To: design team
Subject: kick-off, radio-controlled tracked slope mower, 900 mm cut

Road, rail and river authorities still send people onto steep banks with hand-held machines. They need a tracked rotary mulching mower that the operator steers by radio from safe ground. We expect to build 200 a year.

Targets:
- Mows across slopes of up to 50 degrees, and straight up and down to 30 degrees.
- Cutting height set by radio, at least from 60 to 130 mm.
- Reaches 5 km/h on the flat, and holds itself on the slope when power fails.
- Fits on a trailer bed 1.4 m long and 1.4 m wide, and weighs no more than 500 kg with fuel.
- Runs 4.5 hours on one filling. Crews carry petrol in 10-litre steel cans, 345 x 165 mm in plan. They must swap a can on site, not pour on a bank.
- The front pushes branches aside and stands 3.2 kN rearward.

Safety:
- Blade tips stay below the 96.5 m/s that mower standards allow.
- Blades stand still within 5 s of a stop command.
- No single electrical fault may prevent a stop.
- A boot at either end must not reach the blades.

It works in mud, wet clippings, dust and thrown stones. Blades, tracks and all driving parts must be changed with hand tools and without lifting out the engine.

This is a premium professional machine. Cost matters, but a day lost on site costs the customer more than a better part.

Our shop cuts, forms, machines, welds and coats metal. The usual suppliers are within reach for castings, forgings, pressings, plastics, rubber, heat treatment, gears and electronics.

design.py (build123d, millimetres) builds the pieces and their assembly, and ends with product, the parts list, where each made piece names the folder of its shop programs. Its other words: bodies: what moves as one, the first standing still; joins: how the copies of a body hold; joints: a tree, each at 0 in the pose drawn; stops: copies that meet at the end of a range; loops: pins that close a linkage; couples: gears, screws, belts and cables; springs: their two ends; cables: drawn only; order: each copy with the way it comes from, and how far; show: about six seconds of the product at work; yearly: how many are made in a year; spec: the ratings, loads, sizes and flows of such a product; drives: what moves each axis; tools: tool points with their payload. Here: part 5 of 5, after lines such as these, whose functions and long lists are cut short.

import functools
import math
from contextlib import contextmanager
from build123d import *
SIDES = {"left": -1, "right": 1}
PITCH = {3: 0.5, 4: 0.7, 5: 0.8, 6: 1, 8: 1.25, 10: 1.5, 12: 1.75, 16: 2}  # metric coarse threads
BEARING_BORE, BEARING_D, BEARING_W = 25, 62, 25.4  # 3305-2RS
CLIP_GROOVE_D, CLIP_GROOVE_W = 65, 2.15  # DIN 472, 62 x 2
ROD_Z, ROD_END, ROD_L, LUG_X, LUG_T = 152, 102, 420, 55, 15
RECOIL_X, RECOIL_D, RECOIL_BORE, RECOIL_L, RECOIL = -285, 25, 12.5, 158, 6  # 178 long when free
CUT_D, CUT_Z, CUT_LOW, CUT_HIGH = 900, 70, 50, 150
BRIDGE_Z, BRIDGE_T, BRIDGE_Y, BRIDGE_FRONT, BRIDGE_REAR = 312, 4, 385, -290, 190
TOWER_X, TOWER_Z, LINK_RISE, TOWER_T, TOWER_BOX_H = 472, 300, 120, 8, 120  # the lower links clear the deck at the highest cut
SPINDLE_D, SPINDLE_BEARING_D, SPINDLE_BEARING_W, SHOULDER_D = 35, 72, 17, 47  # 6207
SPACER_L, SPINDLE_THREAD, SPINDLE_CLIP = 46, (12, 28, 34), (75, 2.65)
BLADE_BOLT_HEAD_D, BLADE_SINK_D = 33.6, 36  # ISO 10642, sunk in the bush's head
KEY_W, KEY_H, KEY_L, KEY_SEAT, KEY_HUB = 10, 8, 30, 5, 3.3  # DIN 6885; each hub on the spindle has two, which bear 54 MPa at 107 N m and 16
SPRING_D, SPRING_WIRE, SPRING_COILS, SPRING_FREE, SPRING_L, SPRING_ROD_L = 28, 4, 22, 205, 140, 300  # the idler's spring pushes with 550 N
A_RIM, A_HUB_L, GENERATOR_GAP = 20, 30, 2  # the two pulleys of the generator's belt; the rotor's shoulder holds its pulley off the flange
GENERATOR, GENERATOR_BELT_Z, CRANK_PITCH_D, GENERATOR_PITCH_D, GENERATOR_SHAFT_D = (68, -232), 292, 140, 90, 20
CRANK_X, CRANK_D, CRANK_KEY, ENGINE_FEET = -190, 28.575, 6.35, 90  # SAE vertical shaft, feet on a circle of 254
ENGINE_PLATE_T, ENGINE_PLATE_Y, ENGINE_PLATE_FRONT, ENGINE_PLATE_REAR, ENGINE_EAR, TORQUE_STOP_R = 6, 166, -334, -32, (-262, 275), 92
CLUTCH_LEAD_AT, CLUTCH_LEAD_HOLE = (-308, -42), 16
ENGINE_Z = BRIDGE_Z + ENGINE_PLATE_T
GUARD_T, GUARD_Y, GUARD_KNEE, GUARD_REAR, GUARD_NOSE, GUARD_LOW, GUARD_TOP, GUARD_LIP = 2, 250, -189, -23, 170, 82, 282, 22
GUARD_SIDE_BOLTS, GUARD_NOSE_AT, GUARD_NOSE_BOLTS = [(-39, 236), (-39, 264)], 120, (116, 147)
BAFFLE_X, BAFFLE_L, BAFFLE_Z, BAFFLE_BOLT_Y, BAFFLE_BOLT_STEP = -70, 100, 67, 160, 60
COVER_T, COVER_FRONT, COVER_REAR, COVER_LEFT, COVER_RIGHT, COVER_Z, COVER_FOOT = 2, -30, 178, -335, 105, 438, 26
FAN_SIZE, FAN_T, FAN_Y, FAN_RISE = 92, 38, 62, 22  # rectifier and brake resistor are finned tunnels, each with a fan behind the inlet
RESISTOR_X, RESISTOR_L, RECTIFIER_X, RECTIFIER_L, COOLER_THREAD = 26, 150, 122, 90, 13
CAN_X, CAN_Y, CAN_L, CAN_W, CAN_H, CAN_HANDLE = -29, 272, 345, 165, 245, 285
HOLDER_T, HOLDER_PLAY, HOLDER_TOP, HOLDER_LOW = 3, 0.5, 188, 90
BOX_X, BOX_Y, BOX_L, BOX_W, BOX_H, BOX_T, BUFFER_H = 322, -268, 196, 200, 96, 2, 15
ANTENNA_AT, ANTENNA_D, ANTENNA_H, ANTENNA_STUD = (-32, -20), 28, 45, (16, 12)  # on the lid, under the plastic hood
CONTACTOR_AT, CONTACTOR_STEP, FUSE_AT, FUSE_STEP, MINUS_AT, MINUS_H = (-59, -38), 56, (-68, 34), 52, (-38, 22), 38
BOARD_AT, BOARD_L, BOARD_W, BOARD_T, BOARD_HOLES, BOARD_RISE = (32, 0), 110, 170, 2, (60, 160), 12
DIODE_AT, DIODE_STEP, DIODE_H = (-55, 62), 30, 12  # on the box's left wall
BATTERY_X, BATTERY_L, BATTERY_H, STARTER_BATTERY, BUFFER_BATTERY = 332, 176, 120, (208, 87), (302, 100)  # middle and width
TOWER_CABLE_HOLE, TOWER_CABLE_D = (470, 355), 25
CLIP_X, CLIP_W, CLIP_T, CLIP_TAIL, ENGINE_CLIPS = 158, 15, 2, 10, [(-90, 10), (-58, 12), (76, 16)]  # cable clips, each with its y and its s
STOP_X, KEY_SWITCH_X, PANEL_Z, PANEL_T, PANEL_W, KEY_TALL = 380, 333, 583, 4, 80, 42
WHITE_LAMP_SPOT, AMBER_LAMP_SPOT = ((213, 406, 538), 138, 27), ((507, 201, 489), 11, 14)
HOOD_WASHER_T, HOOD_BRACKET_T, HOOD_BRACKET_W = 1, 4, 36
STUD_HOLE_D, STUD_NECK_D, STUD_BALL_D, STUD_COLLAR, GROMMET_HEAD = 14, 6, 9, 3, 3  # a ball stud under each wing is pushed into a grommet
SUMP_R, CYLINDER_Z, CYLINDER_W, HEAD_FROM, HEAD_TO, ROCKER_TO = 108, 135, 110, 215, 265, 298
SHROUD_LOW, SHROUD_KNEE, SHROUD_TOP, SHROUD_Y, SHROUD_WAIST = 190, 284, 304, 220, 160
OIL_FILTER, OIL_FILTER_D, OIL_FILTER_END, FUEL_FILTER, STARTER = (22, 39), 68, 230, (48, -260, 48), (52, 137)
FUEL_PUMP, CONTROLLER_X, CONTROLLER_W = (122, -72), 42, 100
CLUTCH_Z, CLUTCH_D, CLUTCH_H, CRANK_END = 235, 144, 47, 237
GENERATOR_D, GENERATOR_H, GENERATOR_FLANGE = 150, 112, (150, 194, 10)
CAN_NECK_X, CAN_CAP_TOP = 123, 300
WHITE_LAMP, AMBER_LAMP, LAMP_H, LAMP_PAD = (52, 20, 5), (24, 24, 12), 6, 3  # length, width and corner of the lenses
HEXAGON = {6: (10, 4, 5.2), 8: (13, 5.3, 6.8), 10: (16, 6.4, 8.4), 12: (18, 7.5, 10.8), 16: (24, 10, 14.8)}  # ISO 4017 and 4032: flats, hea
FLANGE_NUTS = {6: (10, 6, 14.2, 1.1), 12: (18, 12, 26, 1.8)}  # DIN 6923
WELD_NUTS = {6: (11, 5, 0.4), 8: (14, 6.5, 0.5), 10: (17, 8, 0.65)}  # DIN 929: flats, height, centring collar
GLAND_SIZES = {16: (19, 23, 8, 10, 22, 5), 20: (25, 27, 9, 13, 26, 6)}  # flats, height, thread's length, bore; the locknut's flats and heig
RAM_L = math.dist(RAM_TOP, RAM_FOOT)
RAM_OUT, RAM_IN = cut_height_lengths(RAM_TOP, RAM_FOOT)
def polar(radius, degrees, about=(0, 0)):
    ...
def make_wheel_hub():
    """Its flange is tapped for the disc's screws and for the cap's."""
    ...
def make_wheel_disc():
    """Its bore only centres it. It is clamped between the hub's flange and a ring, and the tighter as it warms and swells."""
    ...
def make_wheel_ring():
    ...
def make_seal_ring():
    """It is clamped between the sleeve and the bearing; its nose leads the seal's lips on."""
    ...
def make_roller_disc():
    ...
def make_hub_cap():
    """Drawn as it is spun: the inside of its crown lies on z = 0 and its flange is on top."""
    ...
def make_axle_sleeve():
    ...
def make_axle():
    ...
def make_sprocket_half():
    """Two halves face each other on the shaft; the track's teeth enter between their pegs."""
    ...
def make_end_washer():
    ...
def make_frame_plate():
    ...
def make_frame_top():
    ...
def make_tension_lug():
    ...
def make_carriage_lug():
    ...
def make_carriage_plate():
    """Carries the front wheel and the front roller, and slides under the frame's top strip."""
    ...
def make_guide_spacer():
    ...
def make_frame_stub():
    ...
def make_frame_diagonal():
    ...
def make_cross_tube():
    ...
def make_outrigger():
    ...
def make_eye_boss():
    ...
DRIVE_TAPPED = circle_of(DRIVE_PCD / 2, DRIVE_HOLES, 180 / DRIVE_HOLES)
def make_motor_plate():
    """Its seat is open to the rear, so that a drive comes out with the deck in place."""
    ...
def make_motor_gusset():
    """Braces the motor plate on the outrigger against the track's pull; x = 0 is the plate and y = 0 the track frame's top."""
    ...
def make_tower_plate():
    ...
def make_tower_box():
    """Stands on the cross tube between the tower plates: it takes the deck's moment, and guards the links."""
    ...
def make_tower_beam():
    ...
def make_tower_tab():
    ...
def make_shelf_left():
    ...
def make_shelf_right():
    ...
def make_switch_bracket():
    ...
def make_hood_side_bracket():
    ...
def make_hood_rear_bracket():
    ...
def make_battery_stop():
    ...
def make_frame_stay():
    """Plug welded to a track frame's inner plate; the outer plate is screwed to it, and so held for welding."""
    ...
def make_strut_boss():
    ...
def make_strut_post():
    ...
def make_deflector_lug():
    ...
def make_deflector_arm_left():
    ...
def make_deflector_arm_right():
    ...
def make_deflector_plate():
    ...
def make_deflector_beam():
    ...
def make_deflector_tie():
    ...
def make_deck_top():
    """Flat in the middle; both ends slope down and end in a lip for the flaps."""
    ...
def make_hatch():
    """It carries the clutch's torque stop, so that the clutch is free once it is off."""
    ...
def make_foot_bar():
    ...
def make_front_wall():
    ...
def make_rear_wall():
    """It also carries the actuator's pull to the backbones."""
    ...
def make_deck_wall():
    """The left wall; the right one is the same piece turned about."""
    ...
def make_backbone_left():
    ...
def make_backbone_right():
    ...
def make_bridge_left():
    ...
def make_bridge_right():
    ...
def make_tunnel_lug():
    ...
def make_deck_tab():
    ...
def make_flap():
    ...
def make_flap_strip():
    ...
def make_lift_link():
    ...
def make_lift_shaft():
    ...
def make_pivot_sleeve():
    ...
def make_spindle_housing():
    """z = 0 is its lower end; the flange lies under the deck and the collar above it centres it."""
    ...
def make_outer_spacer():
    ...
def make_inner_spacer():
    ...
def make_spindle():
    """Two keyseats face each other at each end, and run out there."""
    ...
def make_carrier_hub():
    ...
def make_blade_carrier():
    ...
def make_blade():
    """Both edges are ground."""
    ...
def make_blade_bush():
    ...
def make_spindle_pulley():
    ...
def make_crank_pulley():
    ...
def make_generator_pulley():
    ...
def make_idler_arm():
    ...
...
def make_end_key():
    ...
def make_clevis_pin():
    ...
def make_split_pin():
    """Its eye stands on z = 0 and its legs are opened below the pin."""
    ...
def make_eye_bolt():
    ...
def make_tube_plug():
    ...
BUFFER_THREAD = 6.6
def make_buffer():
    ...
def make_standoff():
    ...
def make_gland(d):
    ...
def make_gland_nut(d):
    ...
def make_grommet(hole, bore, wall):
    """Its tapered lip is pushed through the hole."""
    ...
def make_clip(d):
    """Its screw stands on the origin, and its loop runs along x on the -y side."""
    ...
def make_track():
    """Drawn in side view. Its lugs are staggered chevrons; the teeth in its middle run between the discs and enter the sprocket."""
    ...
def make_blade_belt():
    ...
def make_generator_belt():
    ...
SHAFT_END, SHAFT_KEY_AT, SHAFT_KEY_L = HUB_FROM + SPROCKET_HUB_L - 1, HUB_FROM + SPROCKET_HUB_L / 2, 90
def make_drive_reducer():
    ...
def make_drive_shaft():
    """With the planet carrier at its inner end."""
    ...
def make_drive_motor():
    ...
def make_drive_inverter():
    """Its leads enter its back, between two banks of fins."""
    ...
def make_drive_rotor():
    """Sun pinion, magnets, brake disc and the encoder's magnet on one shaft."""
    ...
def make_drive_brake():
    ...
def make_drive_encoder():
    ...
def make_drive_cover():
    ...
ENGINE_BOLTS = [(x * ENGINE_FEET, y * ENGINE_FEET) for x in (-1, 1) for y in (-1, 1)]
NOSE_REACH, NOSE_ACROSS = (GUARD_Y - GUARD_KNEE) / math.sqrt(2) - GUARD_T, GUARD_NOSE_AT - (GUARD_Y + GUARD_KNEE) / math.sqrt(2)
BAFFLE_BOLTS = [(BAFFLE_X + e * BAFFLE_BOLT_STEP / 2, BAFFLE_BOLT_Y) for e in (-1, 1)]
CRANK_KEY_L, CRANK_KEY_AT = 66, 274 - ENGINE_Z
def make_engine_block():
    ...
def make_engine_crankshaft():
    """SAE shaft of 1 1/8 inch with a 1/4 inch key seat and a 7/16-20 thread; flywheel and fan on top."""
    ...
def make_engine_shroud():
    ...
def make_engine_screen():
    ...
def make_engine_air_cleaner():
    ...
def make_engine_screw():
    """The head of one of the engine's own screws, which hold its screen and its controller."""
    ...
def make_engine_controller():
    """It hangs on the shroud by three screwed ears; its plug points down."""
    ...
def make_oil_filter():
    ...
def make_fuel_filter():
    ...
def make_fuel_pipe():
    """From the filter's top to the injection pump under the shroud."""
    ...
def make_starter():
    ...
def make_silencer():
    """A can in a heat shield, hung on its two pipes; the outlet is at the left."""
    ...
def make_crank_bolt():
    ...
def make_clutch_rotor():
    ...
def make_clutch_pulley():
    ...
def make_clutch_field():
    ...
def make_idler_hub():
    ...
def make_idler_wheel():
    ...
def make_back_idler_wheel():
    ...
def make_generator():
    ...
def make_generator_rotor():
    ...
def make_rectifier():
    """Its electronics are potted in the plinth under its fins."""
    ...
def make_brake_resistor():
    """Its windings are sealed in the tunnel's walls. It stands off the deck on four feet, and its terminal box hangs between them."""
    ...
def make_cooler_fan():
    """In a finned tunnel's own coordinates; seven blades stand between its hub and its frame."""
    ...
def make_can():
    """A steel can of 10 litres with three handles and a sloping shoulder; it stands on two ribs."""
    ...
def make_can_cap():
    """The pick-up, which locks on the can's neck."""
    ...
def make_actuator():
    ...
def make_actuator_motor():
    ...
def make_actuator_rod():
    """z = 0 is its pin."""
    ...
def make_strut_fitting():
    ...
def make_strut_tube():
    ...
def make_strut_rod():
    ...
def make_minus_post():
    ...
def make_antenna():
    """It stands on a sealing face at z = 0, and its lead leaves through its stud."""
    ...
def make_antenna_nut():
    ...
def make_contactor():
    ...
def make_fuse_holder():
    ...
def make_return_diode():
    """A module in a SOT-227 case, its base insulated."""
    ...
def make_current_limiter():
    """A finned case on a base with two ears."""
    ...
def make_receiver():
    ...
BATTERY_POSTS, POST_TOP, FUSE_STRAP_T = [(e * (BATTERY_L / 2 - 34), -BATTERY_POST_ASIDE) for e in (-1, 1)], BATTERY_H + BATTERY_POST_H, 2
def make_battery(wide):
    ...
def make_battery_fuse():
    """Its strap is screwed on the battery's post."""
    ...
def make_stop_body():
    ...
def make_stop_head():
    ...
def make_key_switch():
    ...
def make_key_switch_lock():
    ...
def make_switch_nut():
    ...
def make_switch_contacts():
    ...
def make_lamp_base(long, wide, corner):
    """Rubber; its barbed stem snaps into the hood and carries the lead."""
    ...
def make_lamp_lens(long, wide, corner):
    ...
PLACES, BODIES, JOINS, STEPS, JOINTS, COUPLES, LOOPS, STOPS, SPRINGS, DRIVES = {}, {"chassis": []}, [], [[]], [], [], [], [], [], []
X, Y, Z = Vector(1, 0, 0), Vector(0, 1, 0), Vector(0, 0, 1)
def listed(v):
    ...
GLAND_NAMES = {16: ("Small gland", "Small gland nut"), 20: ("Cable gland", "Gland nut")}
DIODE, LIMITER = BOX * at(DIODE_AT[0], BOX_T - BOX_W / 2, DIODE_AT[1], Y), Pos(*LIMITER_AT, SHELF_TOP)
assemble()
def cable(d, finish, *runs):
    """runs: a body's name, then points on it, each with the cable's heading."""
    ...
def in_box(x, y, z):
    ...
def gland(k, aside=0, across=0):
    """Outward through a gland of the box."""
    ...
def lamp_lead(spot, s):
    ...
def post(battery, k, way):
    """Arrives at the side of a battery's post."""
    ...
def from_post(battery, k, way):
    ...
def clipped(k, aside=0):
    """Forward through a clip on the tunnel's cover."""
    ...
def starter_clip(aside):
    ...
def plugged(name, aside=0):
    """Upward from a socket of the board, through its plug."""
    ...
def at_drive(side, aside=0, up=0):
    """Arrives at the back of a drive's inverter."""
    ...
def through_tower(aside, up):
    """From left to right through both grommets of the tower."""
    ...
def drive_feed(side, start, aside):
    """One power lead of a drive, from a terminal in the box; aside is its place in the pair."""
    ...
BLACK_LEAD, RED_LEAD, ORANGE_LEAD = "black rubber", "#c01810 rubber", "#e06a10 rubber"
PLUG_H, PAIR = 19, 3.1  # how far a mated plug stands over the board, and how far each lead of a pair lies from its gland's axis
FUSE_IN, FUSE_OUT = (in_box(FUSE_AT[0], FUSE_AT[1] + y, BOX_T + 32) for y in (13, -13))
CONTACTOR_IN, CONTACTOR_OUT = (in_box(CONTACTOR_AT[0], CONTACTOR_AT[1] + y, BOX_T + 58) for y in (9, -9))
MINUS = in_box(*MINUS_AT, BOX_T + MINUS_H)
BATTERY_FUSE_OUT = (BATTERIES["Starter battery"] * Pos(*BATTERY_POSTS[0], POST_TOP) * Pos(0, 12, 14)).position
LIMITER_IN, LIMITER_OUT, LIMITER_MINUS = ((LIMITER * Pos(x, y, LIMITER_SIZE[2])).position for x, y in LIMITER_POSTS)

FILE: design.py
RECTIFIER_END, TERMINAL_Z = FAN_Y - RECTIFIER_L, ENGINE_Z + FAN_RISE / 2
CABLES = [
    cable(18, BLACK_LEAD, "deck", ((CAN_X + CAN_NECK_X, CAN_Y, BRIDGE_Z + HOLDER_T + CAN_CAP_TOP + 28), Z), ((82, 212, 702), (-0.2, -1, 0)), ((40, 120, 640), (-0.3, -0.6, -0.7)), ((0, 10, 540), (-0.3, -0.7, -0.65)), ((-52, -55, 468), (-0.4, -0.4, -0.8)),
          ((CRANK_X + FUEL_PUMP[0], FUEL_PUMP[1], ENGINE_Z + 80), -Z)),
    cable(9, "#55585c rubber", "deck", ((-72, -92, 358), -Y), ((-100, -190, 330), (-0.45, -0.85, -0.2)), ((-125, -235, 323), (-0.55, -0.8, 0)), ((CRANK_X + FUEL_FILTER[0], FUEL_FILTER[1], ENGINE_Z + FUEL_FILTER[2] - 12), Z)),
    cable(10, BLACK_LEAD, "deck", ((CRANK_X + CONTROLLER_X, -182, ENGINE_Z + SHROUD_LOW - 5), -Z), ((-132, -138, 440), (0, 0.6, -0.8)), ((-131, -88, 412), (-0.4, 0.9, -0.2))),
    *[cable(8, ORANGE_LEAD, "deck", ((GENERATOR[0] + x, GENERATOR[1] + GENERATOR_D / 2 + 2, 394), Y), ((GENERATOR[0] + 20 + x, -100, 362), (0.3, 1, -1)), ((RECTIFIER_X - 28 + x, RECTIFIER_END, TERMINAL_Z), Y)) for x in (-10, 0, 10)],
    cable(12, ORANGE_LEAD, "deck", ((RECTIFIER_X - FAN_SIZE / 2, FAN_Y - 45, TERMINAL_Z), -X), ((RESISTOR_X + 20, FAN_Y - 45, TERMINAL_Z), -X)),
    cable(6, RED_LEAD, "chassis", (FUSE_IN, (-0.3, 0.6, 0.8)), *gland(0, -PAIR), "deck", ((222, -66, 385), -Z), *clipped(1, -3), ((RECTIFIER_X - 4, RECTIFIER_END, TERMINAL_Z), Y)),
    cable(6, BLACK_LEAD, "chassis", (MINUS, (-0.3, 0.4, 0.8)), (in_box(-60, 56, 68), (-0.55, 0.85, 0)), *gland(0, PAIR), "deck", ((226, -58, 385), -Z), *clipped(1, 3), ((RECTIFIER_X + 4, RECTIFIER_END, TERMINAL_Z), Y)),
    cable(8, BLACK_LEAD, "chassis", *plugged("engine"), *gland(2), "deck", ((232, -80, 385), (-0.3, -0.1, -1)), *clipped(0), ((COVER_FRONT + 50, -104, 325), -X), ((COVER_FRONT, -92, 326), (-0.8, 0.6, 0)), ((-50, -54, 329), (-0.4, 0.9, 0.1)),
          ((-83, -18, 345), (-1, 0.5, 0.3))),
    cable(4, BLACK_LEAD, "deck", ((*polar(SUMP_R, 200, (CRANK_X, 0)), ENGINE_Z + 36), (-0.94, -0.34, 0)), ((*CLUTCH_LEAD_AT, ENGINE_Z + 6), -Z), ((*CLUTCH_LEAD_AT, BRIDGE_Z - 6), -Z), ((*polar(CLUTCH_D / 2, 218, (CRANK_X, 0)), CLUTCH_Z + 40), X)),
    cable(6, RED_LEAD, "chassis", (FUSE_IN + X * 4, (0.6, 0.6, 0.5)), *gland(1, -PAIR), ((272, -40, 532), (-0.15, 1, 0.1)), ((254, 110, 560), (-0.1, 1, 0.3)), ((254, 190, 578), Y), ((254, 330, 578), Y), ((268, 372, 542), (0.4, 0.2, -1)), (LIMITER_IN, -Z)),
    cable(6, BLACK_LEAD, "chassis", (MINUS, (0.1, 0.8, 0.6)), *gland(1, PAIR), ((276, 0, 550), (-0.1, 1, 0.3)), ((263, 190, 578), Y), ((264, 262, 578), Y), ((300, 300, 578), X), post("Buffer battery", 0, (1, 0.4, 0))),
    cable(6, RED_LEAD, "chassis", (LIMITER_OUT, Z), ((328, 366, 548), (-0.2, -0.2, 1)), post("Buffer battery", 1, (-0.8, -0.6, 0))),
    cable(4, BLACK_LEAD, "chassis", (LIMITER_MINUS, Z), ((372, 366, 550), (0.1, -0.2, 1)), post("Buffer battery", 0, (0.3, -1, 0))),
    cable(6, RED_LEAD, "chassis", *plugged("supply", 3.6), *gland(3, PAIR), ((355, -104, 516), (-0.45, 1, 0.05)), ((311, -52, 555), (-0.55, 1, 0.3)), ((288, 30, 566), (-0.1, 1, 0.1)), ((278, 150, 588), Y), (BATTERY_FUSE_OUT, Y)),
    cable(6, BLACK_LEAD, "chassis", *plugged("supply", -3.6), *gland(3, -PAIR), ((364, -108, 532), (0.45, 1, 0.55)), ((405, -45, 560), (0.3, 1, 0.2)), ((412, 30, 562), (0, 1, 0.1)), ((396, 140, 570), (-0.2, 1, 0)), post("Starter battery", 1, (-0.2, 1, 0))),
    cable(8, RED_LEAD, "chassis", from_post("Starter battery", 0, (1, -0.2, 0.2)), starter_clip(-4), ((285, 96, 535), (-0.5, -0.3, -0.8)), "deck", ((222, 82, 385), (-0.2, 0, -1)), *clipped(2, 4), ((COVER_FRONT, 86, 328), (-1, 0.1, 0.1)),
          ((-80, 112, 385), (-0.5, 0.3, 0.8)), ((-104, 126, 412), (-0.9, 0.3, 0.3))),
    cable(8, BLACK_LEAD, "chassis", from_post("Starter battery", 1, (-1, 0, 0.2)), starter_clip(4), ((295, 86, 535), (-0.5, -0.3, -0.8)), "deck", ((230, 72, 385), (-0.2, 0, -1)), *clipped(2, -4), ((80, 71, 328), -X), ((COVER_FRONT, 68, 329), (-1, -0.15, 0.1)), ((-90, 41, 345), (-0.9, -0.4, 0.1))),
    cable(7, BLACK_LEAD, "chassis", *plugged("stop"), *gland(4), ((STOP_X + 5, -19, PANEL_Z - 38), Y)),
    cable(5, BLACK_LEAD, "chassis", ((STOP_X - 5, 19, PANEL_Z - 38), Y), (((STOP_X + KEY_SWITCH_X) / 2, 38, PANEL_Z - 38), -X), ((KEY_SWITCH_X + 5, 19, PANEL_Z - 38), -Y)),
    *[cable(6, RED_LEAD, "chassis", *drive_feed(s, [(CONTACTOR_OUT, (1, 0.1 * s, 0.45 + 0.15 * s))], -PAIR)) for s in SIDES.values()],
    *[cable(6, BLACK_LEAD, "chassis", *drive_feed(s, [(MINUS, (0.7, 0.1 * s, 0.7))], PAIR)) for s in SIDES.values()],
    cable(6, BLACK_LEAD, "chassis", *plugged("drives"), *gland(5), ((465, -342, 495), (0, 0.15, -1)), ((466, -318, 432), (-0.1, 0.35, -1)), at_drive(-1, -3, 12)),
    cable(4, BLACK_LEAD, "chassis", (at_drive(-1, 3, -30)[0], X), ((450, -240, 346), (0.6, 0.8, 0.1)), *through_tower(0, -3), ((448, 245, 346), (-0.6, 0.8, -0.1)), at_drive(1, 0, -30)),
    cable(7, BLACK_LEAD, "chassis", *plugged("actuator"), *gland(6), ((472, -272, 530), (0, 1, 0.1)), ((466, -120, 524), (-0.3, 1, 0)), ((415, -80, 495), (-0.7, 0.3, -0.6)), "actuator", ((376, -26, 467), Y)),
    cable(3, BLACK_LEAD, "chassis", *plugged("lamps"), *gland(9, -1.6, -1.6), ((476, -198, 502), (0.6, 0, -0.8)), lamp_lead(AMBER_LAMP_SPOT, -1)),
    cable(3, BLACK_LEAD, "chassis", *plugged("lamps"), *gland(9, 1.6, -1.6), ((460, -170, 530), (0, 1, 0.3)), ((468, 0, 545), Y), ((464, 165, 515), (0, 0.8, -0.6)), lamp_lead(AMBER_LAMP_SPOT, 1)),
    cable(3, BLACK_LEAD, "chassis", *plugged("lamps"), *gland(9, -1.6, 1.6), ((458, -214, 532), (0, -1, 0.5)), ((448, -300, 545), (-0.2, -1, 0)), ((428, -372, 524), (-0.5, -0.7, -0.4)), ((380, -388, 504), -X), ((270, -384, 510), (-1, 0, 0.2)), lamp_lead(WHITE_LAMP_SPOT, -1)),
    cable(3, BLACK_LEAD, "chassis", *plugged("lamps"), *gland(9, 1.6, 1.6), ((462, -172, 538), (0, 1, 0.4)), ((462, 150, 548), Y), ((450, 320, 518), (-0.2, 1, -0.2)), ((380, 386, 502), -X), ((270, 384, 510), (-1, 0, 0.2)), lamp_lead(WHITE_LAMP_SPOT, 1)),
    cable(6, RED_LEAD, "chassis", (FUSE_OUT, Z), (in_box(-65, -4, 72), (0.2, -1, 0.1)), (CONTACTOR_IN, (0.1, -0.6, -0.8))),
    *[cable(4, RED_LEAD, "chassis", ((DIODE * Pos(x, 0, DIODE_H)).position, Y), (end + Vector(math.copysign(2.8, x), -2.8, -3), (-x / 12, 1, -0.2))) for x, end in ((-7, CONTACTOR_IN), (7, CONTACTOR_OUT))],
    cable(4, BLACK_LEAD, "chassis", *plugged("receiver"), (in_box(-34, -2, 54), (-1, 0.4, 0)), (in_box(BOX_T + 16 - BOX_L / 2, 4, 52), -X)),
    cable(3, BLACK_LEAD, "chassis", (in_box(BOX_T + 16 - BOX_L / 2, ANTENNA_AT[1] + 4, 76), X), (in_box(-48, ANTENNA_AT[1], 78), X), (in_box(*ANTENNA_AT, LID_Z - ANTENNA_STUD[1]), Z)),
    cable(3, BLACK_LEAD, "chassis", *plugged("coil"), (in_box(-28, -64, 47), (-0.8, 0.6, 0)), (in_box(-44, -48, 40), (-0.8, 0.55, -0.1))),
    *[cable(3, RED_LEAD, "chassis", *plugged("precharge", aside), (end + Vector(4, 0, -4), (-1, 0.2, 0))) for aside, end in ((1.5, CONTACTOR_IN), (-1.5, CONTACTOR_OUT))],
]


def placed(name, piece):
    return [place * piece for place in PLACES[name]]


if __name__ == "__main__":
    assembly = Compound(children=[
        *placed("Wheel disc", make_wheel_disc()),  # Wheel disc
        *placed("Wheel hub", make_wheel_hub()),  # Wheel hub
        *placed("Wheel ring", make_wheel_ring()),  # Wheel ring
        *placed("Seal ring", make_seal_ring()),  # Seal ring
        *placed("Roller disc", make_roller_disc()),  # Roller disc
        *placed("Hub cap", make_hub_cap()),  # Hub cap
        *placed("Axle sleeve", make_axle_sleeve()),  # Axle sleeve
        *placed("Axle", make_axle()),  # Axle
        *placed("Sprocket half", make_sprocket_half()),  # Sprocket half
        *placed("End washer", make_end_washer()),  # End washer
        *placed("Frame plate", make_frame_plate()),  # Frame plate
        *placed("Frame top", make_frame_top()),  # Frame top
        *placed("Tension lug", make_tension_lug()),  # Tension lug
        *placed("Carriage lug", make_carriage_lug()),  # Carriage lug
        *placed("Carriage plate", make_carriage_plate()),  # Carriage plate
        *placed("Guide spacer", make_guide_spacer()),  # Guide spacer
        *placed("Frame stub", make_frame_stub()),  # Frame stub
        *placed("Frame diagonal", make_frame_diagonal()),  # Frame diagonal
        *placed("Cross tube", make_cross_tube()),  # Cross tube
        *placed("Outrigger", make_outrigger()),  # Outrigger
        *placed("Eye boss", make_eye_boss()),  # Eye boss
        *placed("Motor plate", make_motor_plate()),  # Motor plate
        *placed("Motor gusset", make_motor_gusset()),  # Motor gusset
        *placed("Tower plate", make_tower_plate()),  # Tower plate
        *placed("Tower box", make_tower_box()),  # Tower box
        *placed("Tower beam", make_tower_beam()),  # Tower beam
        *placed("Tower tab", make_tower_tab()),  # Tower tab
        *placed("Shelf left", make_shelf_left()),  # Shelf left
        *placed("Shelf right", make_shelf_right()),  # Shelf right
        *placed("Switch bracket", make_switch_bracket()),  # Switch bracket
        *placed("Hood side bracket", make_hood_side_bracket()),  # Hood side bracket
        *placed("Hood rear bracket", make_hood_rear_bracket()),  # Hood rear bracket
        *placed("Frame stay", make_frame_stay()),  # Frame stay
        *placed("Strut boss", make_strut_boss()),  # Strut boss
        *placed("Strut post", make_strut_post()),  # Strut post
        *placed("Deflector lug", make_deflector_lug()),  # Deflector lug
        *placed("Deflector arm left", make_deflector_arm_left()),  # Deflector arm left
        *placed("Deflector arm right", make_deflector_arm_right()),  # Deflector arm right
        *placed("Deflector plate", make_deflector_plate()),  # Deflector plate
        *placed("Deflector beam", make_deflector_beam()),  # Deflector beam
        *placed("Deflector tie", make_deflector_tie()),  # Deflector tie
        *placed("Deck top", make_deck_top()),  # Deck top
        *placed("Deck wall", make_deck_wall()),  # Deck wall
        *placed("Backbone left", make_backbone_left()),  # Backbone left
        *placed("Backbone right", make_backbone_right()),  # Backbone right
        *placed("Bridge left", make_bridge_left()),  # Bridge left
        *placed("Bridge right", make_bridge_right()),  # Bridge right
        *placed("Front wall", make_front_wall()),  # Front wall

        *placed("Rear wall", make_rear_wall()),  # Rear wall
        *placed("Deck tab", make_deck_tab()),  # Deck tab
        *placed("Hatch", make_hatch()),  # Hatch
        *placed("Foot bar", make_foot_bar()),  # Foot bar
        *placed("Tunnel lug", make_tunnel_lug()),  # Tunnel lug
        *placed("Flap", make_flap()),  # Flap
        *placed("Flap strip", make_flap_strip()),  # Flap strip
        *placed("Lift link", make_lift_link()),  # Lift link
        *placed("Lift shaft", make_lift_shaft()),  # Lift shaft
        *placed("Pivot sleeve", make_pivot_sleeve()),  # Pivot sleeve
        *placed("Spindle housing", make_spindle_housing()),  # Spindle housing
        *placed("Outer spacer", make_outer_spacer()),  # Outer spacer
        *placed("Inner spacer", make_inner_spacer()),  # Inner spacer
        *placed("Spindle", make_spindle()),  # Spindle
        *placed("Carrier hub", make_carrier_hub()),  # Carrier hub
        *placed("Blade carrier", make_blade_carrier()),  # Blade carrier
        *placed("Blade", make_blade()),  # Blade
        *placed("Blade bush", make_blade_bush()),  # Blade bush
        *placed("Spindle pulley", make_spindle_pulley()),  # Spindle pulley
        *placed("Crank pulley", make_crank_pulley()),  # Crank pulley
        *placed("Generator pulley", make_generator_pulley()),  # Generator pulley
        *placed("Idler arm", make_idler_arm()),  # Idler arm
        *placed("Idler boss", make_idler_boss()),  # Idler boss
        *placed("Idler sleeve", make_idler_sleeve()),  # Idler sleeve
        *placed("Idler lug", make_idler_lug()),  # Idler lug
        *placed("Idler pad", make_idler_pad()),  # Idler pad
        *placed("Idler spring", make_idler_spring()),  # Idler spring
        *placed("Engine plate", make_engine_plate()),  # Engine plate
        *placed("Tunnel cover", make_tunnel_cover()),  # Tunnel cover
        *placed("Engine guard left", make_engine_guard_left()),  # Engine guard left
        *placed("Engine guard right", make_engine_guard_right()),  # Engine guard right
        *placed("Heat baffle", make_heat_baffle()),  # Heat baffle
        *placed("Generator cover", make_generator_cover()),  # Generator cover
        *placed("Can holder", make_can_holder()),  # Can holder
        *placed("Can strap", make_can_strap()),  # Can strap
        *placed("Electrical box", make_electrical_box()),  # Electrical box
        *placed("Box front", make_box_front()),  # Box front
        *placed("Box rear", make_box_rear()),  # Box rear
        *placed("Box lid", make_box_lid()),  # Box lid
        *placed("Lid gasket", make_lid_gasket()),  # Lid gasket
        *placed("Controller board", make_controller_board()),  # Controller board
        *placed("Battery clamp", make_battery_clamp()),  # Battery clamp
        *placed("Battery pad", make_battery_pad()),  # Battery pad
        *placed("Battery stop", make_battery_stop()),  # Battery stop
        *placed("Hood", make_hood()),  # Hood
        *placed("Hex bolt M12x70", make_hex_bolt(12, 70)),  # Hex bolt M12x70
        *placed("Hex bolt M12x80", make_hex_bolt(12, 80)),  # Hex bolt M12x80
        *placed("Flange bolt M6x12", make_flange_bolt(6, 12)),  # Flange bolt M6x12
        *placed("Flange bolt M6x16", make_flange_bolt(6, 16)),  # Flange bolt M6x16
        *placed("Flange bolt M8x20", make_flange_bolt(8, 20)),  # Flange bolt M8x20
        *placed("Flange bolt M10x20", make_flange_bolt(10, 20)),  # Flange bolt M10x20
        *placed("Flange bolt M10x25", make_flange_bolt(10, 25)),  # Flange bolt M10x25
        *placed("Flange bolt M12x20", make_flange_bolt(12, 20)),  # Flange bolt M12x20
        *placed("Flange bolt M12x25", make_flange_bolt(12, 25)),  # Flange bolt M12x25
        *placed("Flange bolt M12x30", make_flange_bolt(12, 30)),  # Flange bolt M12x30
        *placed("Flange bolt M12x40", make_flange_bolt(12, 40)),  # Flange bolt M12x40
        *placed("Flange bolt M12x65", make_flange_bolt(12, 65)),  # Flange bolt M12x65
        *placed("Flange bolt M12x80", make_flange_bolt(12, 80)),  # Flange bolt M12x80
        *placed("Countersunk screw M16x50", make_countersunk_screw(16, 50, BLADE_BOLT_HEAD_D, 10)),  # Countersunk screw M16x50
        *placed("Button screw M3x6", make_button_screw(3, 6)),  # Button screw M3x6
        *placed("Button screw M4x8", make_button_screw(4, 8)),  # Button screw M4x8
        *placed("Button screw M6x8", make_button_screw(6, 8)),  # Button screw M6x8
        *placed("Button screw M6x10", make_button_screw(6, 10)),  # Button screw M6x10
        *placed("Button screw M6x25", make_button_screw(6, 25)),  # Button screw M6x25
        *placed("Button screw M6x30", make_button_screw(6, 30)),  # Button screw M6x30
        *placed("Hood screw", make_button_screw(6, 10)),  # Hood screw
        *placed("Shoulder screw", make_shoulder_screw()),  # Shoulder screw
        *placed("Nut M12", make_nut(12)),  # Nut M12
        *placed("Lock nut M6", make_nut(6, insert=True)),  # Lock nut M6
        *placed("Lock nut M12", make_nut(12, insert=True)),  # Lock nut M12
        *placed("Lock nut M16", make_nut(16, insert=True)),  # Lock nut M16
        *placed("Flange nut M6", make_flange_nut(6)),  # Flange nut M6
        *placed("Flange nut M12", make_flange_nut(12)),  # Flange nut M12
        *placed("Weld nut M6", make_weld_nut(6)),  # Weld nut M6
        *placed("Weld nut M8", make_weld_nut(8)),  # Weld nut M8
        *placed("Weld nut M10", make_weld_nut(10)),  # Weld nut M10
        *placed("Wing nut", make_wing_nut()),  # Wing nut
        *placed("Washer M6", make_washer(6.4, 12, 1.6)),  # Washer M6
        *placed("Clinch nut M4", make_clinch_nut()),  # Clinch nut M4
        *placed("Stud M6x16", make_stud()),  # Stud M6x16
        *placed("Tension rod", make_rod(ROD_L)),  # Tension rod
        *placed("Spring rod", make_rod(SPRING_ROD_L)),  # Spring rod
        *placed("Ball stud", make_ball_stud()),  # Ball stud
        *placed("Axle washer", make_washer(10.5, 30, 2.5)),  # Axle washer
        *placed("Generator washer", make_washer(8.4, 30, 4)),  # Generator washer
        *placed("Hood washer", make_washer(6.4, 18, HOOD_WASHER_T)),  # Hood washer
        *placed("Bearing 3305 inner ring", make_bearing_ring(BEARING_BORE, 37, BEARING_W)),  # Bearing 3305 inner ring
        *placed("Bearing 3305 outer ring", make_bearing_ring(37.6, BEARING_D, BEARING_W)),  # Bearing 3305 outer ring
        *placed("Wheel seal", make_shaft_seal()),  # Wheel seal
        *placed("Bearing 6207 inner ring", make_bearing_ring(SPINDLE_D, 47, SPINDLE_BEARING_W)),  # Bearing 6207 inner ring
        *placed("Bearing 6207 outer ring", make_bearing_ring(47.6, SPINDLE_BEARING_D, SPINDLE_BEARING_W)),  # Bearing 6207 outer ring
        *placed("Circlip 62", make_circlip(CLIP_GROOVE_D, 2, 5.5, 7.3)),  # Circlip 62
        *placed("Circlip 72", make_circlip(SPINDLE_CLIP[0], 2.5, 6.4, 7.8)),  # Circlip 72
        *placed("Bush", make_bush()),  # Bush
        *placed("Key 10x8x30", make_end_key()),  # Key 10x8x30
        *placed("Key 10x8x90", make_key(KEY_W, KEY_H, SHAFT_KEY_L)),  # Key 10x8x90
        *placed("Key 6x6x20", make_key(6, 6, 20)),  # Key 6x6x20
        *placed("Crank key", make_key(CRANK_KEY, CRANK_KEY, CRANK_KEY_L)),  # Crank key
        *placed("Clevis pin", make_clevis_pin()),  # Clevis pin
        *placed("Split pin", make_split_pin()),  # Split pin
        *placed("Lashing eye", make_eye_bolt()),  # Lashing eye
        *placed("Recoil spring", coil(RECOIL_BORE, RECOIL_D, RECOIL_L)),  # Recoil spring
        *placed("Tube plug", make_tube_plug()),  # Tube plug
        *placed("Rubber mount", make_buffer()),  # Rubber mount
        *placed("Standoff", make_standoff()),  # Standoff
        *placed("Cable gland", make_gland(20)),  # Cable gland
        *placed("Gland nut", make_gland_nut(20)),  # Gland nut
        *placed("Small gland", make_gland(16)),  # Small gland
        *placed("Small gland nut", make_gland_nut(16)),  # Small gland nut
        *placed("Tower grommet", make_grommet(TOWER_CABLE_D, 14, TOWER_T)),  # Tower grommet
        *placed("Clutch grommet", make_grommet(CLUTCH_LEAD_HOLE, 8, ENGINE_PLATE_T)),  # Clutch grommet
        *placed("Hood grommet", make_grommet(STUD_HOLE_D, STUD_NECK_D, HOOD_BRACKET_T)),  # Hood grommet
        *placed("Cable clip 10", make_clip(10)),  # Cable clip 10
        *placed("Cable clip 12", make_clip(12)),  # Cable clip 12
        *placed("Cable clip 16", make_clip(16)),  # Cable clip 16
        *placed("Battery fuse", make_battery_fuse()),  # Battery fuse
        *placed("Track", make_track()),  # Track
        *placed("Blade belt", make_blade_belt()),  # Blade belt
        *placed("Generator belt", make_generator_belt()),  # Generator belt
        *placed("Drive reducer", make_drive_reducer()),  # Drive reducer
        *placed("Drive shaft", make_drive_shaft()),  # Drive shaft
        *placed("Drive motor", make_drive_motor()),  # Drive motor
        *placed("Drive inverter", make_drive_inverter()),  # Drive inverter
        *placed("Drive rotor", make_drive_rotor()),  # Drive rotor
        *placed("Drive brake", make_drive_brake()),  # Drive brake
        *placed("Drive encoder", make_drive_encoder()),  # Drive encoder
        *placed("Drive cover", make_drive_cover()),  # Drive cover
        *placed("Engine block", make_engine_block()),  # Engine block
        *placed("Engine shroud", make_engine_shroud()),  # Engine shroud
        *placed("Engine screen", make_engine_screen()),  # Engine screen
        *placed("Engine controller", make_engine_controller()),  # Engine controller
        *placed("Engine screw", make_engine_screw()),  # Engine screw
        *placed("Oil filter", make_oil_filter()),  # Oil filter
        *placed("Fuel filter", make_fuel_filter()),  # Fuel filter
        *placed("Fuel pipe", make_fuel_pipe()),  # Fuel pipe
        *placed("Starter", make_starter()),  # Starter
        *placed("Silencer", make_silencer()),  # Silencer
        *placed("Crank bolt", make_crank_bolt()),  # Crank bolt
        *placed("Clutch rotor", make_clutch_rotor()),  # Clutch rotor
        *placed("Clutch pulley", make_clutch_pulley()),  # Clutch pulley
        *placed("Clutch field", make_clutch_field()),  # Clutch field
        *placed("Idler hub", make_idler_hub()),  # Idler hub
        *placed("Idler wheel", make_idler_wheel()),  # Idler wheel
        *placed("Back idler hub", make_idler_hub()),  # Back idler hub
        *placed("Back idler wheel", make_back_idler_wheel()),  # Back idler wheel
        *placed("Generator", make_generator()),  # Generator
        *placed("Generator rotor", make_generator_rotor()),  # Generator rotor
        *placed("Rectifier", make_rectifier()),  # Rectifier
        *placed("Rectifier fan", make_cooler_fan()),  # Rectifier fan
        *placed("Brake resistor", make_brake_resistor()),  # Brake resistor
        *placed("Resistor fan", make_cooler_fan()),  # Resistor fan
        *placed("Can cap", make_can_cap()),  # Can cap
        *placed("Actuator", make_actuator()),  # Actuator
        *placed("Actuator motor", make_actuator_motor()),  # Actuator motor
        *placed("Actuator rod", make_actuator_rod()),  # Actuator rod
        *placed("Minus post", make_minus_post()),  # Minus post
        *placed("Contactor", make_contactor()),  # Contactor
        *placed("Return diode", make_return_diode()),  # Return diode
        *placed("Current limiter", make_current_limiter()),  # Current limiter
        *placed("Receiver", make_receiver()),  # Receiver
        *placed("Antenna", make_antenna()),  # Antenna
        *placed("Antenna nut", make_antenna_nut()),  # Antenna nut
        *placed("Key switch", make_key_switch()),  # Key switch
        *placed("Key switch lock", make_key_switch_lock()),  # Key switch lock
        *placed("Crankshaft", make_engine_crankshaft()),  # Crankshaft
        *placed("Air cleaner", make_engine_air_cleaner()),  # Air cleaner
        *placed("Fuel can", make_can()),  # Fuel can
        *placed("Main fuse", make_fuse_holder()),  # Main fuse
        *placed("Gas spring rod", make_strut_rod()),  # Gas spring rod
        *placed("Gas spring tube", make_strut_tube()),  # Gas spring tube
        *placed("Gas spring fitting", make_strut_fitting()),  # Gas spring fitting
        *placed("Starter battery", make_battery(STARTER_BATTERY[1])),  # Starter battery
        *placed("Buffer battery", make_battery(BUFFER_BATTERY[1])),  # Buffer battery
        *placed("Stop button", make_stop_body()),  # Stop button
        *placed("Stop button head", make_stop_head()),  # Stop button head
        *placed("Stop button nut", make_switch_nut()),  # Stop button nut
        *placed("Stop button contacts", make_switch_contacts()),  # Stop button contacts
        *placed("Key switch nut", make_switch_nut()),  # Key switch nut
        *placed("Key switch contacts", make_switch_contacts()),  # Key switch contacts
        *placed("White lamp", make_lamp_base(*WHITE_LAMP)),  # White lamp
        *placed("White lamp lens", make_lamp_lens(*WHITE_LAMP)),  # White lamp lens
        *placed("Amber lamp", make_lamp_base(*AMBER_LAMP)),  # Amber lamp
        *placed("Amber lamp lens", make_lamp_lens(*AMBER_LAMP)),  # Amber lamp lens
    ])


# ---------------------------------------------------------------- the product
RED, GREEN, GREY, BLACK = "#e8300c paint", "#14a01e paint", "#3a3638 paint", "#1e2021 paint"
ZINC, STEEL, RUBBER, PLASTIC = "zinc steel", "steel", "black rubber", "#1c1d20 plastic"
DRIVE = "brushless track drive 48 V 1.7 kW, 40 A, 8 N m to 2000 rpm, 17 N m peak, 3800 rpm at most, with 25:1 planetary gearbox, spring-applied holding brake 20 N m and magnetic encoder, with its inverter built on (100 A peak, CAN, two enable inputs of which either cuts the torque and closes the brake), IP66"
MOTOR = "air-cooled V-twin petrol motor, 726 cm3, 17.7 kW, vertical shaft 28.575, fuel injection, 12 V starter and alternator, with silencer"
CLUTCH = "electromagnetic blade clutch with brake 25 N m, 12 V 4 A, 170 N m, bore 28.575, B pulley 112"
IDLER_UNIT, BACK_IDLER_UNIT = "V idler pulley B 112 on a sealed ball bearing, bore 12", "flat idler pulley 114 x 22 on a sealed ball bearing, bore 12"
GENERATOR_UNIT, ANTENNA = "fan-cooled brushless permanent-magnet generator, three phases, 8.5 N m, 48 V 5 kW at 5600 rpm", "stub antenna 2.4 GHz 3 dBi for a 16 mm hole, with nut and coaxial lead, IP67"
ACTUATOR, GAS_SPRING = "electric linear actuator 12 V 9 A, 6000 N, 5 mm/s, stroke 65, self-locking, with end switches and potentiometer", "gas spring with eyes 8/20, stroke 100, length 325, 400 N"
STOP_BUTTON, KEY_SWITCH = "emergency stop button 22 mm, 40 mm head, turn to release, 2 NC, IP67", "key switch 22 mm, 2 positions, maintained, 2 NO, IP67"
GLAND, CAN_UNIT = "nylon cable gland M{} x 1.5 with locknut, for a cable up to {} mm or an insert for up to four leads, IP68", "steel fuel can 10 L with vented pick-up cap and hose coupling"
RECTIFIER_UNIT = "active three-phase rectifier 48 V 100 A, boosting from 20 V, with torque limit and brake chopper 60 A, potted, on a finned tunnel with fan 48 V 25 W, IP67"
RESISTOR_UNIT = "brake resistor 1.1 ohm 2 kW sealed in a finned aluminium tunnel, with thermal switch and fan 48 V 25 W, IP65"
WHEEL_BEARING = "sealed double-row angular contact ball bearing 3305-2RS, 25 x 62 x 25.4"


def made(material, finish, *names):
    return {name: {"folder": name.lower().replace(" ", "_"), "material": material, "finish": finish} for name in names}


def bought(name, material, finish, grams, *threads, **more):
    return {"bought": name, "material": material, "finish": finish, "grams": grams, **({"threads": list(threads)} if threads else {}), **more}


def thread(d, start, end, male=False, pitch=None):
    return {"male": male, "d": d, "pitch": pitch or PITCH[d], "from": listed(start), "to": listed(end)}


def holes_of(d, spots, z0, z1):
    return [thread(d, (x, y, z0), (x, y, z1)) for x, y in spots]


def sizes_of(kind):
    """Diameter and length of the screws of a kind that the product uses."""
    return [(name, *map(int, name.split(" M")[-1].split("x"))) for name in PLACES if name.startswith(kind)]


GUARD_THREADS = [thread(6, (*polar(NOSE_ACROSS, s * 225, polar(NOSE_REACH, s * 135)), z), (*polar(NOSE_ACROSS, s * 225, polar(NOSE_REACH - 14, s * 135)), z)) for s in (-1, 1) for z in GUARD_NOSE_BOLTS]
SHROUD_THREADS = [thread(6, (x, s * (GUARD_Y - GUARD_T), z), (x, s * (GUARD_Y - GUARD_T - 14), z)) for s in (-1, 1) for x, z in GUARD_SIDE_BOLTS]
POST_THREADS = holes_of(6, BATTERY_POSTS, POST_TOP, POST_TOP - 14)
PANEL_THREAD, PANEL_NUT_THREAD = thread(22, (0, 0, -0.5), (0, 0, -13), True, 1.5), thread(22, (0, 0, -PANEL_T), (0, 0, -PANEL_T - 6), False, 1.5)

product = {
    "name": "Radio-controlled tracked slope mulcher, 90 cm cut",
    "yearly": 200,
    "pieces": {
        **made("PA6", "#e4e4dc plastic", "Wheel disc"),
        **made("structural steel S355", ZINC, "Wheel hub", "Roller disc", "End washer", "Spindle housing"),
        **made("steel DC01", ZINC, "Hub cap"),
        **made("structural steel S355", RED, "Axle sleeve", "Frame plate", "Frame top", "Tension lug", "Carriage lug", "Carriage plate", "Frame stub", "Frame diagonal",
               "Cross tube", "Outrigger", "Eye boss", "Motor plate", "Motor gusset", "Tower plate", "Tower box", "Tower beam", "Tower tab", "Shelf left", "Shelf right",
               "Frame stay", "Strut boss", "Strut post", "Deflector lug", "Backbone left", "Backbone right", "Rear wall", "Deck tab", "Lift link", "Lift shaft", "Blade carrier",
               "Idler arm", "Idler boss", "Idler lug", "Idler pad", "Engine plate", "Tunnel cover", "Tunnel lug", "Foot bar", "Battery stop"),
        **made("steel C45", STEEL, "Axle"),
        **made("ductile iron", GREEN, "Sprocket half"),
        **made("steel C45", ZINC, "Guide spacer", "Carrier hub", "Spindle pulley", "Crank pulley", "Generator pulley"),
        **made("mild steel S235", RED, "Switch bracket", "Hood side bracket", "Hood rear bracket", "Deck top", "Deck wall", "Bridge left", "Bridge right", "Front wall",
               "Hatch", "Flap strip", "Heat baffle", "Generator cover", "Can holder", "Can strap", "Battery clamp"),
        **made("steel S500MC", GREY, "Deflector arm left", "Deflector arm right"),
        **made("mild steel S235", GREY, "Deflector plate", "Deflector beam", "Deflector tie"),
        **made("rubber NR", RUBBER, "Flap"),
        **made("case-hardening steel 16MnCr5", STEEL, "Pivot sleeve", "Idler sleeve", "Blade bush"),
        **made("structural steel S355", STEEL, "Outer spacer", "Inner spacer"),
        **made("alloy steel 42CrMo4", STEEL, "Spindle"),
        **made("alloy steel 42CrMo4", "blackened steel", "Blade"),
        **made("spring steel", ZINC, "Idler spring"),
        **made("mild steel S235", BLACK, "Engine guard left", "Engine guard right"),
        **made("aluminium 5052-H32", RED, "Electrical box", "Box front", "Box rear", "Box lid"),
        **made("foam", RUBBER, "Lid gasket", "Battery pad"),
        **made("FR4", "green plastic", "Controller board"),
        **made("ASA", "#1fb814 plastic", "Hood"),
        **made("mild steel S235", ZINC, "Wheel ring"),
        **made("stainless steel 420", STEEL, "Seal ring"),
        **{name: {"bought": f"ISO4017 M{d}x{length}"} for name, d, length in sizes_of("Hex bolt")},
        # Button screws and shoulder screws go in with thread locker, which also seals those in the box's floor and wall
        **{name: {"bought": f"ISO7380 M{d}x{length}", "finish": ZINC} for name, d, length in sizes_of("Button screw")},
        **{name: bought(f"serrated locking hex flange bolt M{d} x {length}, class {10.9 if d > 10 else 8.8}, zinc flake, DIN 6921", "steel", ZINC, round(0.0062 * d * d * (length + 2.7 * d), 1), thread(d, (0, 0, -2 * PITCH[d]), (0, 0, -length), True))
           for name, d, length in sizes_of("Flange bolt")},
        **{f"Flange nut M{d}": bought(f"serrated flange nut M{d}, class 8, zinc plated, DIN 6923", "steel", ZINC, round(0.012 * d**3, 1), thread(d, (0, 0, 0), (0, 0, FLANGE_NUTS[d][1]))) for d in FLANGE_NUTS},
        **{f"Weld nut M{d}": bought(f"hexagon weld nut M{d}, DIN 929", "mild steel S235", RED, round(0.012 * d**3, 1), thread(d, (0, 0, -collar), (0, 0, high))) for d, (_, high, collar) in WELD_NUTS.items()},
        "Countersunk screw M16x50": bought("countersunk socket screw M16 x 50, class 10.9, zinc flake, ISO 10642", "steel", ZINC, 88, thread(16, (0, 0, (16 - BLADE_BOLT_HEAD_D) / 2), (0, 0, -50), True)),
        "Hood screw": {"bought": "ISO7380 M6x10", "finish": "blackened steel"},
        "Nut M12": {"bought": "ISO4032 M12"},
        **{f"Lock nut M{d}": {"bought": f"ISO7040 M{d}"} for d in (6, 12)},
        "Lock nut M16": bought("full-height nylon-insert lock nut M16, class 10, zinc flake, ISO 7040", "steel", ZINC, 38, thread(16, (0, 0, 0), (0, 0, HEXAGON[16][2]))),
        "Washer M6": {"bought": "ISO7089 M6"},
        "Wing nut": {"bought": "DIN315 M6"},
        "Clinch nut M4": {"bought": "CLINCH M4"},
        "Stud M6x16": {"bought": "STUD M6x16"},
        "Tension rod": {"bought": f"ROD M12x{ROD_L}"},
        "Spring rod": {"bought": f"ROD M12x{SPRING_ROD_L}"},
        "Ball stud": bought("ball stud 9 mm with M6 thread and hexagon, zinc plated", "steel", ZINC, 8, thread(6, (0, 0, 0), (0, 0, 5.6), True)),
        "Bearing 3305 inner ring": bought(WHEEL_BEARING, "bearing steel 100Cr6", STEEL, 110),
        "Bearing 3305 outer ring": bought(WHEEL_BEARING, "bearing steel 100Cr6", STEEL, 240),
        "Wheel seal": bought("rotary shaft seal 35 x 52 x 7, type AS, nbr", "rubber NBR", RUBBER, 17.9),
        "Bearing 6207 inner ring": bought("sealed ball bearing 6207-2RS, 35 x 72 x 17", "bearing steel 100Cr6", STEEL, 100),
        "Bearing 6207 outer ring": bought("sealed ball bearing 6207-2RS, 35 x 72 x 17", "bearing steel 100Cr6", STEEL, 190),
        "Shoulder screw": bought("shoulder screw 8 x 12, M6, ISO 7379, 12.9, zinc flake", "alloy steel", ZINC, 12, thread(6, (0, 0, -2.6), (0, 0, -11), True)),
        "Axle washer": bought("large or penny washer ISO7093 M10, 30 x 2.5, zinc steel", "steel", ZINC, 12),
        "Generator washer": bought("heavy washer 8.4 x 30 x 4, hardened, zinc plated", "steel", ZINC, 20),
        "Hood washer": bought("wide washer 6.4 x 18 x 1, blackened", "stainless steel 304", "blackened steel", 1.8),
        "Circlip 62": bought("bore circlip DIN 472 62 x 2, groove 65 x 2.15", "spring steel", "blackened steel", 11.2),
        "Circlip 72": bought("bore circlip DIN 472 72 x 2.5, groove 75 x 2.65", "spring steel", "blackened steel", 20),
        "Bush": bought("PTFE-lined flanged plain bush, bore 20, outside 23, length 11.5", "steel, bronze and PTFE", "bronze", 12),
        "Key 10x8x30": bought("parallel key 10 x 8 x 30 with one round end, DIN 6885 AB", "steel C45", STEEL, 18),
        "Key 10x8x90": bought("round-ended parallel key 10 x 8 x 90, DIN 6885", "steel C45", STEEL, 55),
        "Key 6x6x20": bought("round-ended parallel key 6 x 6 x 20, DIN 6885", "steel C45", STEEL, 5),
        "Crank key": bought("parallel key 6.35 x 6.35 x 66, steel C45", "steel C45", STEEL, 20),
        "Crank bolt": bought("clutch bolt 7/16-20 UNF x 33 with captive washer and locking patch, grade 8", "alloy steel", ZINC, 86, thread(11.11, (0, 0, 0), (0, 0, -33), True, 1.27)),
        "Clevis pin": bought("clevis pin ISO2341 B 10 x 40, 3.2 mm cross hole, zinc-plated", "free-cutting steel", ZINC, 32),
        "Split pin": bought("split pin 3.2 x 20, ISO 1234, legs opened", "mild steel", ZINC, 1.4),
        "Lashing eye": bought("eye bolt DIN580 M12, 340 kg, steel C15E, zinc-plated", "forged steel C15E", ZINC, 163, thread(12, (0, 0, 0), (0, 0, -20.5), True)),
        "Recoil spring": bought("die spring, ultra heavy, for a 25 hole and a 12.5 rod, 178 long, 230 N/mm, 26.7 mm of working travel", "spring steel 51CrV4", "#b8bbbd paint", 360),
        "Tube plug": bought("ribbed end plug for tube 60 x 40 x 4", "polyethylene", PLASTIC, 16),
        "Rubber mount": bought("rubber buffer mount 20 x 15 M6, two tapped holes", "rubber NR", RUBBER, 15, thread(6, (0, 0, 0), (0, 0, BUFFER_THREAD)), thread(6, (0, 0, BUFFER_H), (0, 0, BUFFER_H - BUFFER_THREAD))),
        "Standoff": bought(f"brass hexagon spacer M3 x {BOARD_RISE}, tapped through", "brass", "brass", 2, thread(3, (0, 0, 0), (0, 0, BOARD_RISE))),
        **{GLAND_NAMES[d][0]: bought(GLAND.format(d, bore), "PA6", PLASTIC, d - 10, thread(d, (0, 0, 0), (0, 0, -length), True, 1.5)) for d, (_, _, length, bore, _, _) in GLAND_SIZES.items()},
        **{GLAND_NAMES[d][1]: bought(GLAND.format(d, bore), "PA6", PLASTIC, d / 10, thread(d, (0, 0, 0), (0, 0, high), False, 1.5)) for d, (*_, bore, _, high) in GLAND_SIZES.items()},
        "Tower grommet": bought("push-in rubber grommet for a 25 mm hole, 25 x 14, 8 mm panel", "rubber EPDM", RUBBER, 6),
        "Clutch grommet": bought("push-in rubber grommet for a 16 mm hole, 16 x 8, 6 mm panel", "rubber NBR", RUBBER, 3),
        "Hood grommet": bought("push-in rubber grommet for a 14 mm hole, 14 x 6, 4 mm panel", "rubber EPDM", RUBBER, 2),
        **{f"Cable clip {d}": bought(f"rubber-lined P-clip {d} mm, 15 wide, M6, DIN 3016", "steel", ZINC, d) for _, d in ENGINE_CLIPS},
        "Track": bought("rubber track 160 x 78.6 x 31 with steel cords and drive teeth", "rubber NR", "#2c2c2e rubber", 21000),
        "Blade belt": bought("aramid mower V-belt B56, 17 x 11, pitch length 1465, for back idlers", "rubber CR", RUBBER, 280, flexible=True),
        "Generator belt": bought("cogged wedge V-belt XPA, 12.7 x 10, pitch length 1060", "rubber CR", RUBBER, 120, flexible=True),
        "Drive reducer": bought(DRIVE, "cast iron", "#b8bbbd paint", 5200, *holes_of(10, DRIVE_TAPPED, 0, -20)),
        "Drive shaft": bought(DRIVE, "alloy steel", STEEL, 3400, thread(12, (0, 0, SHAFT_END), (0, 0, SHAFT_END - 28))),
        "Drive motor": bought(DRIVE, "aluminium, iron and copper", BLACK, 5200),
        "Drive inverter": bought(DRIVE, "aluminium", BLACK, 750),
        "Drive rotor": bought(DRIVE, "steel", STEEL, 2400),
        "Drive brake": bought(DRIVE, "steel", ZINC, 1700),
        "Drive encoder": bought(DRIVE, "PA6", PLASTIC, 30),
        "Drive cover": bought(DRIVE, "aluminium", BLACK, 170),
        "Engine block": bought(MOTOR, "aluminium A380", "#57524f paint", 24000, *holes_of(10, ENGINE_BOLTS, 0, 23), *holes_of(6, [(x, s * y) for x, y in BAFFLE_BOLTS for s in (-1, 1)], BAFFLE_Z, BAFFLE_Z + 14), *GUARD_THREADS),
        "Crankshaft": bought(MOTOR, "forged steel", STEEL, 12000, thread(11.11, (0, 0, CRANK_END - ENGINE_Z), (0, 0, CRANK_END - ENGINE_Z + 40), False, 1.27)),
        "Engine shroud": bought(MOTOR, "PA6-GF30", PLASTIC, 1800, *SHROUD_THREADS),
        "Engine screen": bought(MOTOR, "PA6-GF30", PLASTIC, 300),
        "Air cleaner": bought(MOTOR, "PP", PLASTIC, 700),
        "Engine controller": bought(MOTOR, "PA6-GF30", PLASTIC, 450),
        "Engine screw": bought(MOTOR, "steel", ZINC, 3),
        "Oil filter": bought(MOTOR, "steel", "#f5c400 paint", 300),
        "Fuel filter": bought(MOTOR, "PA6", "white plastic", 40),
        "Fuel pipe": bought(MOTOR, "rubber NBR", "#55585c rubber", 30),
        "Starter": bought(MOTOR, "steel", BLACK, 2200),
        "Silencer": bought(MOTOR, "aluminised steel", "#38363a paint", 4200),
        "Clutch rotor": bought(CLUTCH, "steel", ZINC, 800),
        "Clutch pulley": bought(CLUTCH, "steel", ZINC, 1600),
        "Clutch field": bought(CLUTCH, "steel and copper", ZINC, 1400),
        "Idler hub": bought(IDLER_UNIT, "steel", STEEL, 80),
        "Idler wheel": bought(IDLER_UNIT, "steel", ZINC, 520),
        "Back idler hub": bought(BACK_IDLER_UNIT, "steel", STEEL, 80),
        "Back idler wheel": bought(BACK_IDLER_UNIT, "steel", ZINC, 500),
        "Generator": bought(GENERATOR_UNIT, "aluminium, iron and copper", "aluminium", 6800),
        "Generator rotor": bought(GENERATOR_UNIT, "steel", STEEL, 3000, thread(8, (0, 0, 1 - A_HUB_L), (0, 0, 22 - A_HUB_L))),
        "Rectifier": bought(RECTIFIER_UNIT, "aluminium", "aluminium", 1400, *holes_of(6, cooler_bolts(RECTIFIER_L), 0, COOLER_THREAD)),
        "Rectifier fan": bought(RECTIFIER_UNIT, "aluminium and PBT-GF30", BLACK, 260),
        "Brake resistor": bought(RESISTOR_UNIT, "aluminium", "aluminium", 1900, *holes_of(6, cooler_bolts(RESISTOR_L), 0, COOLER_THREAD)),
        "Resistor fan": bought(RESISTOR_UNIT, "aluminium and PBT-GF30", BLACK, 260),
        "Fuel can": bought(CAN_UNIT, "steel", "#6b7450 paint", 10100),  # full
        "Can cap": bought(CAN_UNIT, "aluminium", "aluminium", 200),
        "Actuator": bought(ACTUATOR, "aluminium and zinc", "aluminium", 820),
        "Actuator motor": bought(ACTUATOR, "steel", BLACK, 525),
        "Actuator rod": bought(ACTUATOR, "stainless steel", "chrome", 470),
        "Gas spring rod": bought(GAS_SPRING, "steel", "chrome", 90),
        "Gas spring tube": bought(GAS_SPRING, "steel", BLACK, 130),
        "Gas spring fitting": bought(GAS_SPRING, "steel", ZINC, 40),
        "Minus post": bought("insulated terminal post M8, 48 V 200 A, on an M4 screw", "PA6-GF30 and brass", PLASTIC, 25, thread(4, (0, 0, 0), (0, 0, 8))),
        "Contactor": bought("sealed DC contactor 48 V 150 A, coil 12 V 0.5 A", "PA6-GF30", PLASTIC, 180, *holes_of(4, [(0, s * CONTACTOR_STEP / 2) for s in (-1, 1)], 0, 7)),
        "Return diode": bought("Schottky diode module 100 V 120 A, SOT-227, insulated base", "epoxy and copper", PLASTIC, 30, *holes_of(4, [(e * DIODE_STEP / 2, 0) for e in (-1, 1)], 0, 8)),
        "Current limiter": bought("two-way battery current limiter 48 V, 5 A of charge and 15 A of discharge, potted, IP67", "aluminium", "aluminium", 280),
        "Main fuse": bought("fuse 58 V 100 A in its holder", "PA6-GF30", PLASTIC, 60, *holes_of(4, [(0, s * FUSE_STEP / 2) for s in (-1, 1)], 0, 7)),
        "Receiver": bought("safety radio receiver 2.4 GHz, 12 V 0.2 A, with CAN, two stop contacts, two function contacts and a coaxial socket", "PA6", "#e0a010 plastic", 90, *holes_of(4, [(x, 0) for x, _ in RECEIVER_SCREWS], 0, 9)),
        "Antenna": bought(ANTENNA, "ASA and brass", PLASTIC, 40, thread(ANTENNA_STUD[0], (0, 0, 0), (0, 0, -ANTENNA_STUD[1]), True, 1.5)),
        "Antenna nut": bought(ANTENNA, "brass", "brass", 8, thread(ANTENNA_STUD[0], (0, 0, 0), (0, 0, 5), False, 1.5)),
        "Starter battery": bought("sealed lead-acid starter battery 12 V 14 Ah", "ABS and lead", PLASTIC, 4600, *POST_THREADS),
        "Battery fuse": bought("terminal fuse 32 V 30 A on its strap, for an M6 post", "PA6-GF30 and copper", "red plastic", 30),
        "Buffer battery": bought("lithium iron phosphate battery 48 V 6 Ah, 6 A of charge and 18 A of discharge, with protection circuit, thermistor and fuse", "ABS", "#30507c plastic", 3200, *POST_THREADS),
        "Stop button": bought(STOP_BUTTON, "PA6", "yellow plastic", 14, PANEL_THREAD),
        "Stop button head": bought(STOP_BUTTON, "PA6", "red plastic", 14),
        "Stop button nut": bought(STOP_BUTTON, "PA6", "grey plastic", 3, PANEL_NUT_THREAD),
        "Stop button contacts": bought(STOP_BUTTON, "PA6", "grey plastic", 28),
        "Key switch": bought(KEY_SWITCH, "PA6", PLASTIC, 12, PANEL_THREAD),
        "Key switch lock": bought(KEY_SWITCH, "zinc alloy", PLASTIC, 24),
        "Key switch nut": bought(KEY_SWITCH, "PA6", "grey plastic", 3, PANEL_NUT_THREAD),
        "Key switch contacts": bought(KEY_SWITCH, "PA6", "grey plastic", 28),
        "White lamp": bought("white LED marker lamp 12 V 1 W, snap-in, with sealed plug, IP67", "rubber EPDM", RUBBER, 10),
        "White lamp lens": bought("white LED marker lamp 12 V 1 W, snap-in, with sealed plug, IP67", "PC", "white plastic", 10),
        "Amber lamp": bought("amber LED marker lamp 12 V 1 W, snap-in, with sealed plug, IP67", "rubber EPDM", RUBBER, 10),
        "Amber lamp lens": bought("amber LED marker lamp 12 V 1 W, snap-in, with sealed plug, IP67", "PC", "#ff8a00 plastic", 10),
    },
    "bodies": BODIES,
    "joins": JOINS,
    "joints": JOINTS,
    "stops": STOPS,
    "loops": LOOPS,
    "couples": COUPLES,
    "springs": SPRINGS,
    "drives": DRIVES,
    "tools": [{"on": "Blade carrier-1", "at": [0, 0, CUT_Z], "payload_kg": 0}],  # it carries no load
    "cables": CABLES,
    "order": STEPS[0],
    "show": [
        {"move": {"lift": round(RAM_IN - RAM_L, 1)}, "seconds": 1.5},
        {"move": {"lift": 0, "crankshaft": -720}, "seconds": 1.5},
        {"move": {"crankshaft": -2160, "left sprocket": -360, "right sprocket": -360}, "seconds": 2, "steady": True},
        {"move": {"crankshaft": -3240, "left sprocket": -180, "right sprocket": -540}, "seconds": 1.5, "steady": True},
    ],
    "spec": {"size": [1250, 1260, 680], "grams": 412000, "volts": 48, "run_hours": 4.5,
             "loads": [{"joint": "left sprocket", "newton_metres": 400}, {"joint": "spindle", "newton_metres": 107}, {"on": "Deflector beam-1", "newtons": 3200, "way": [1, 0, 0]}]},
}
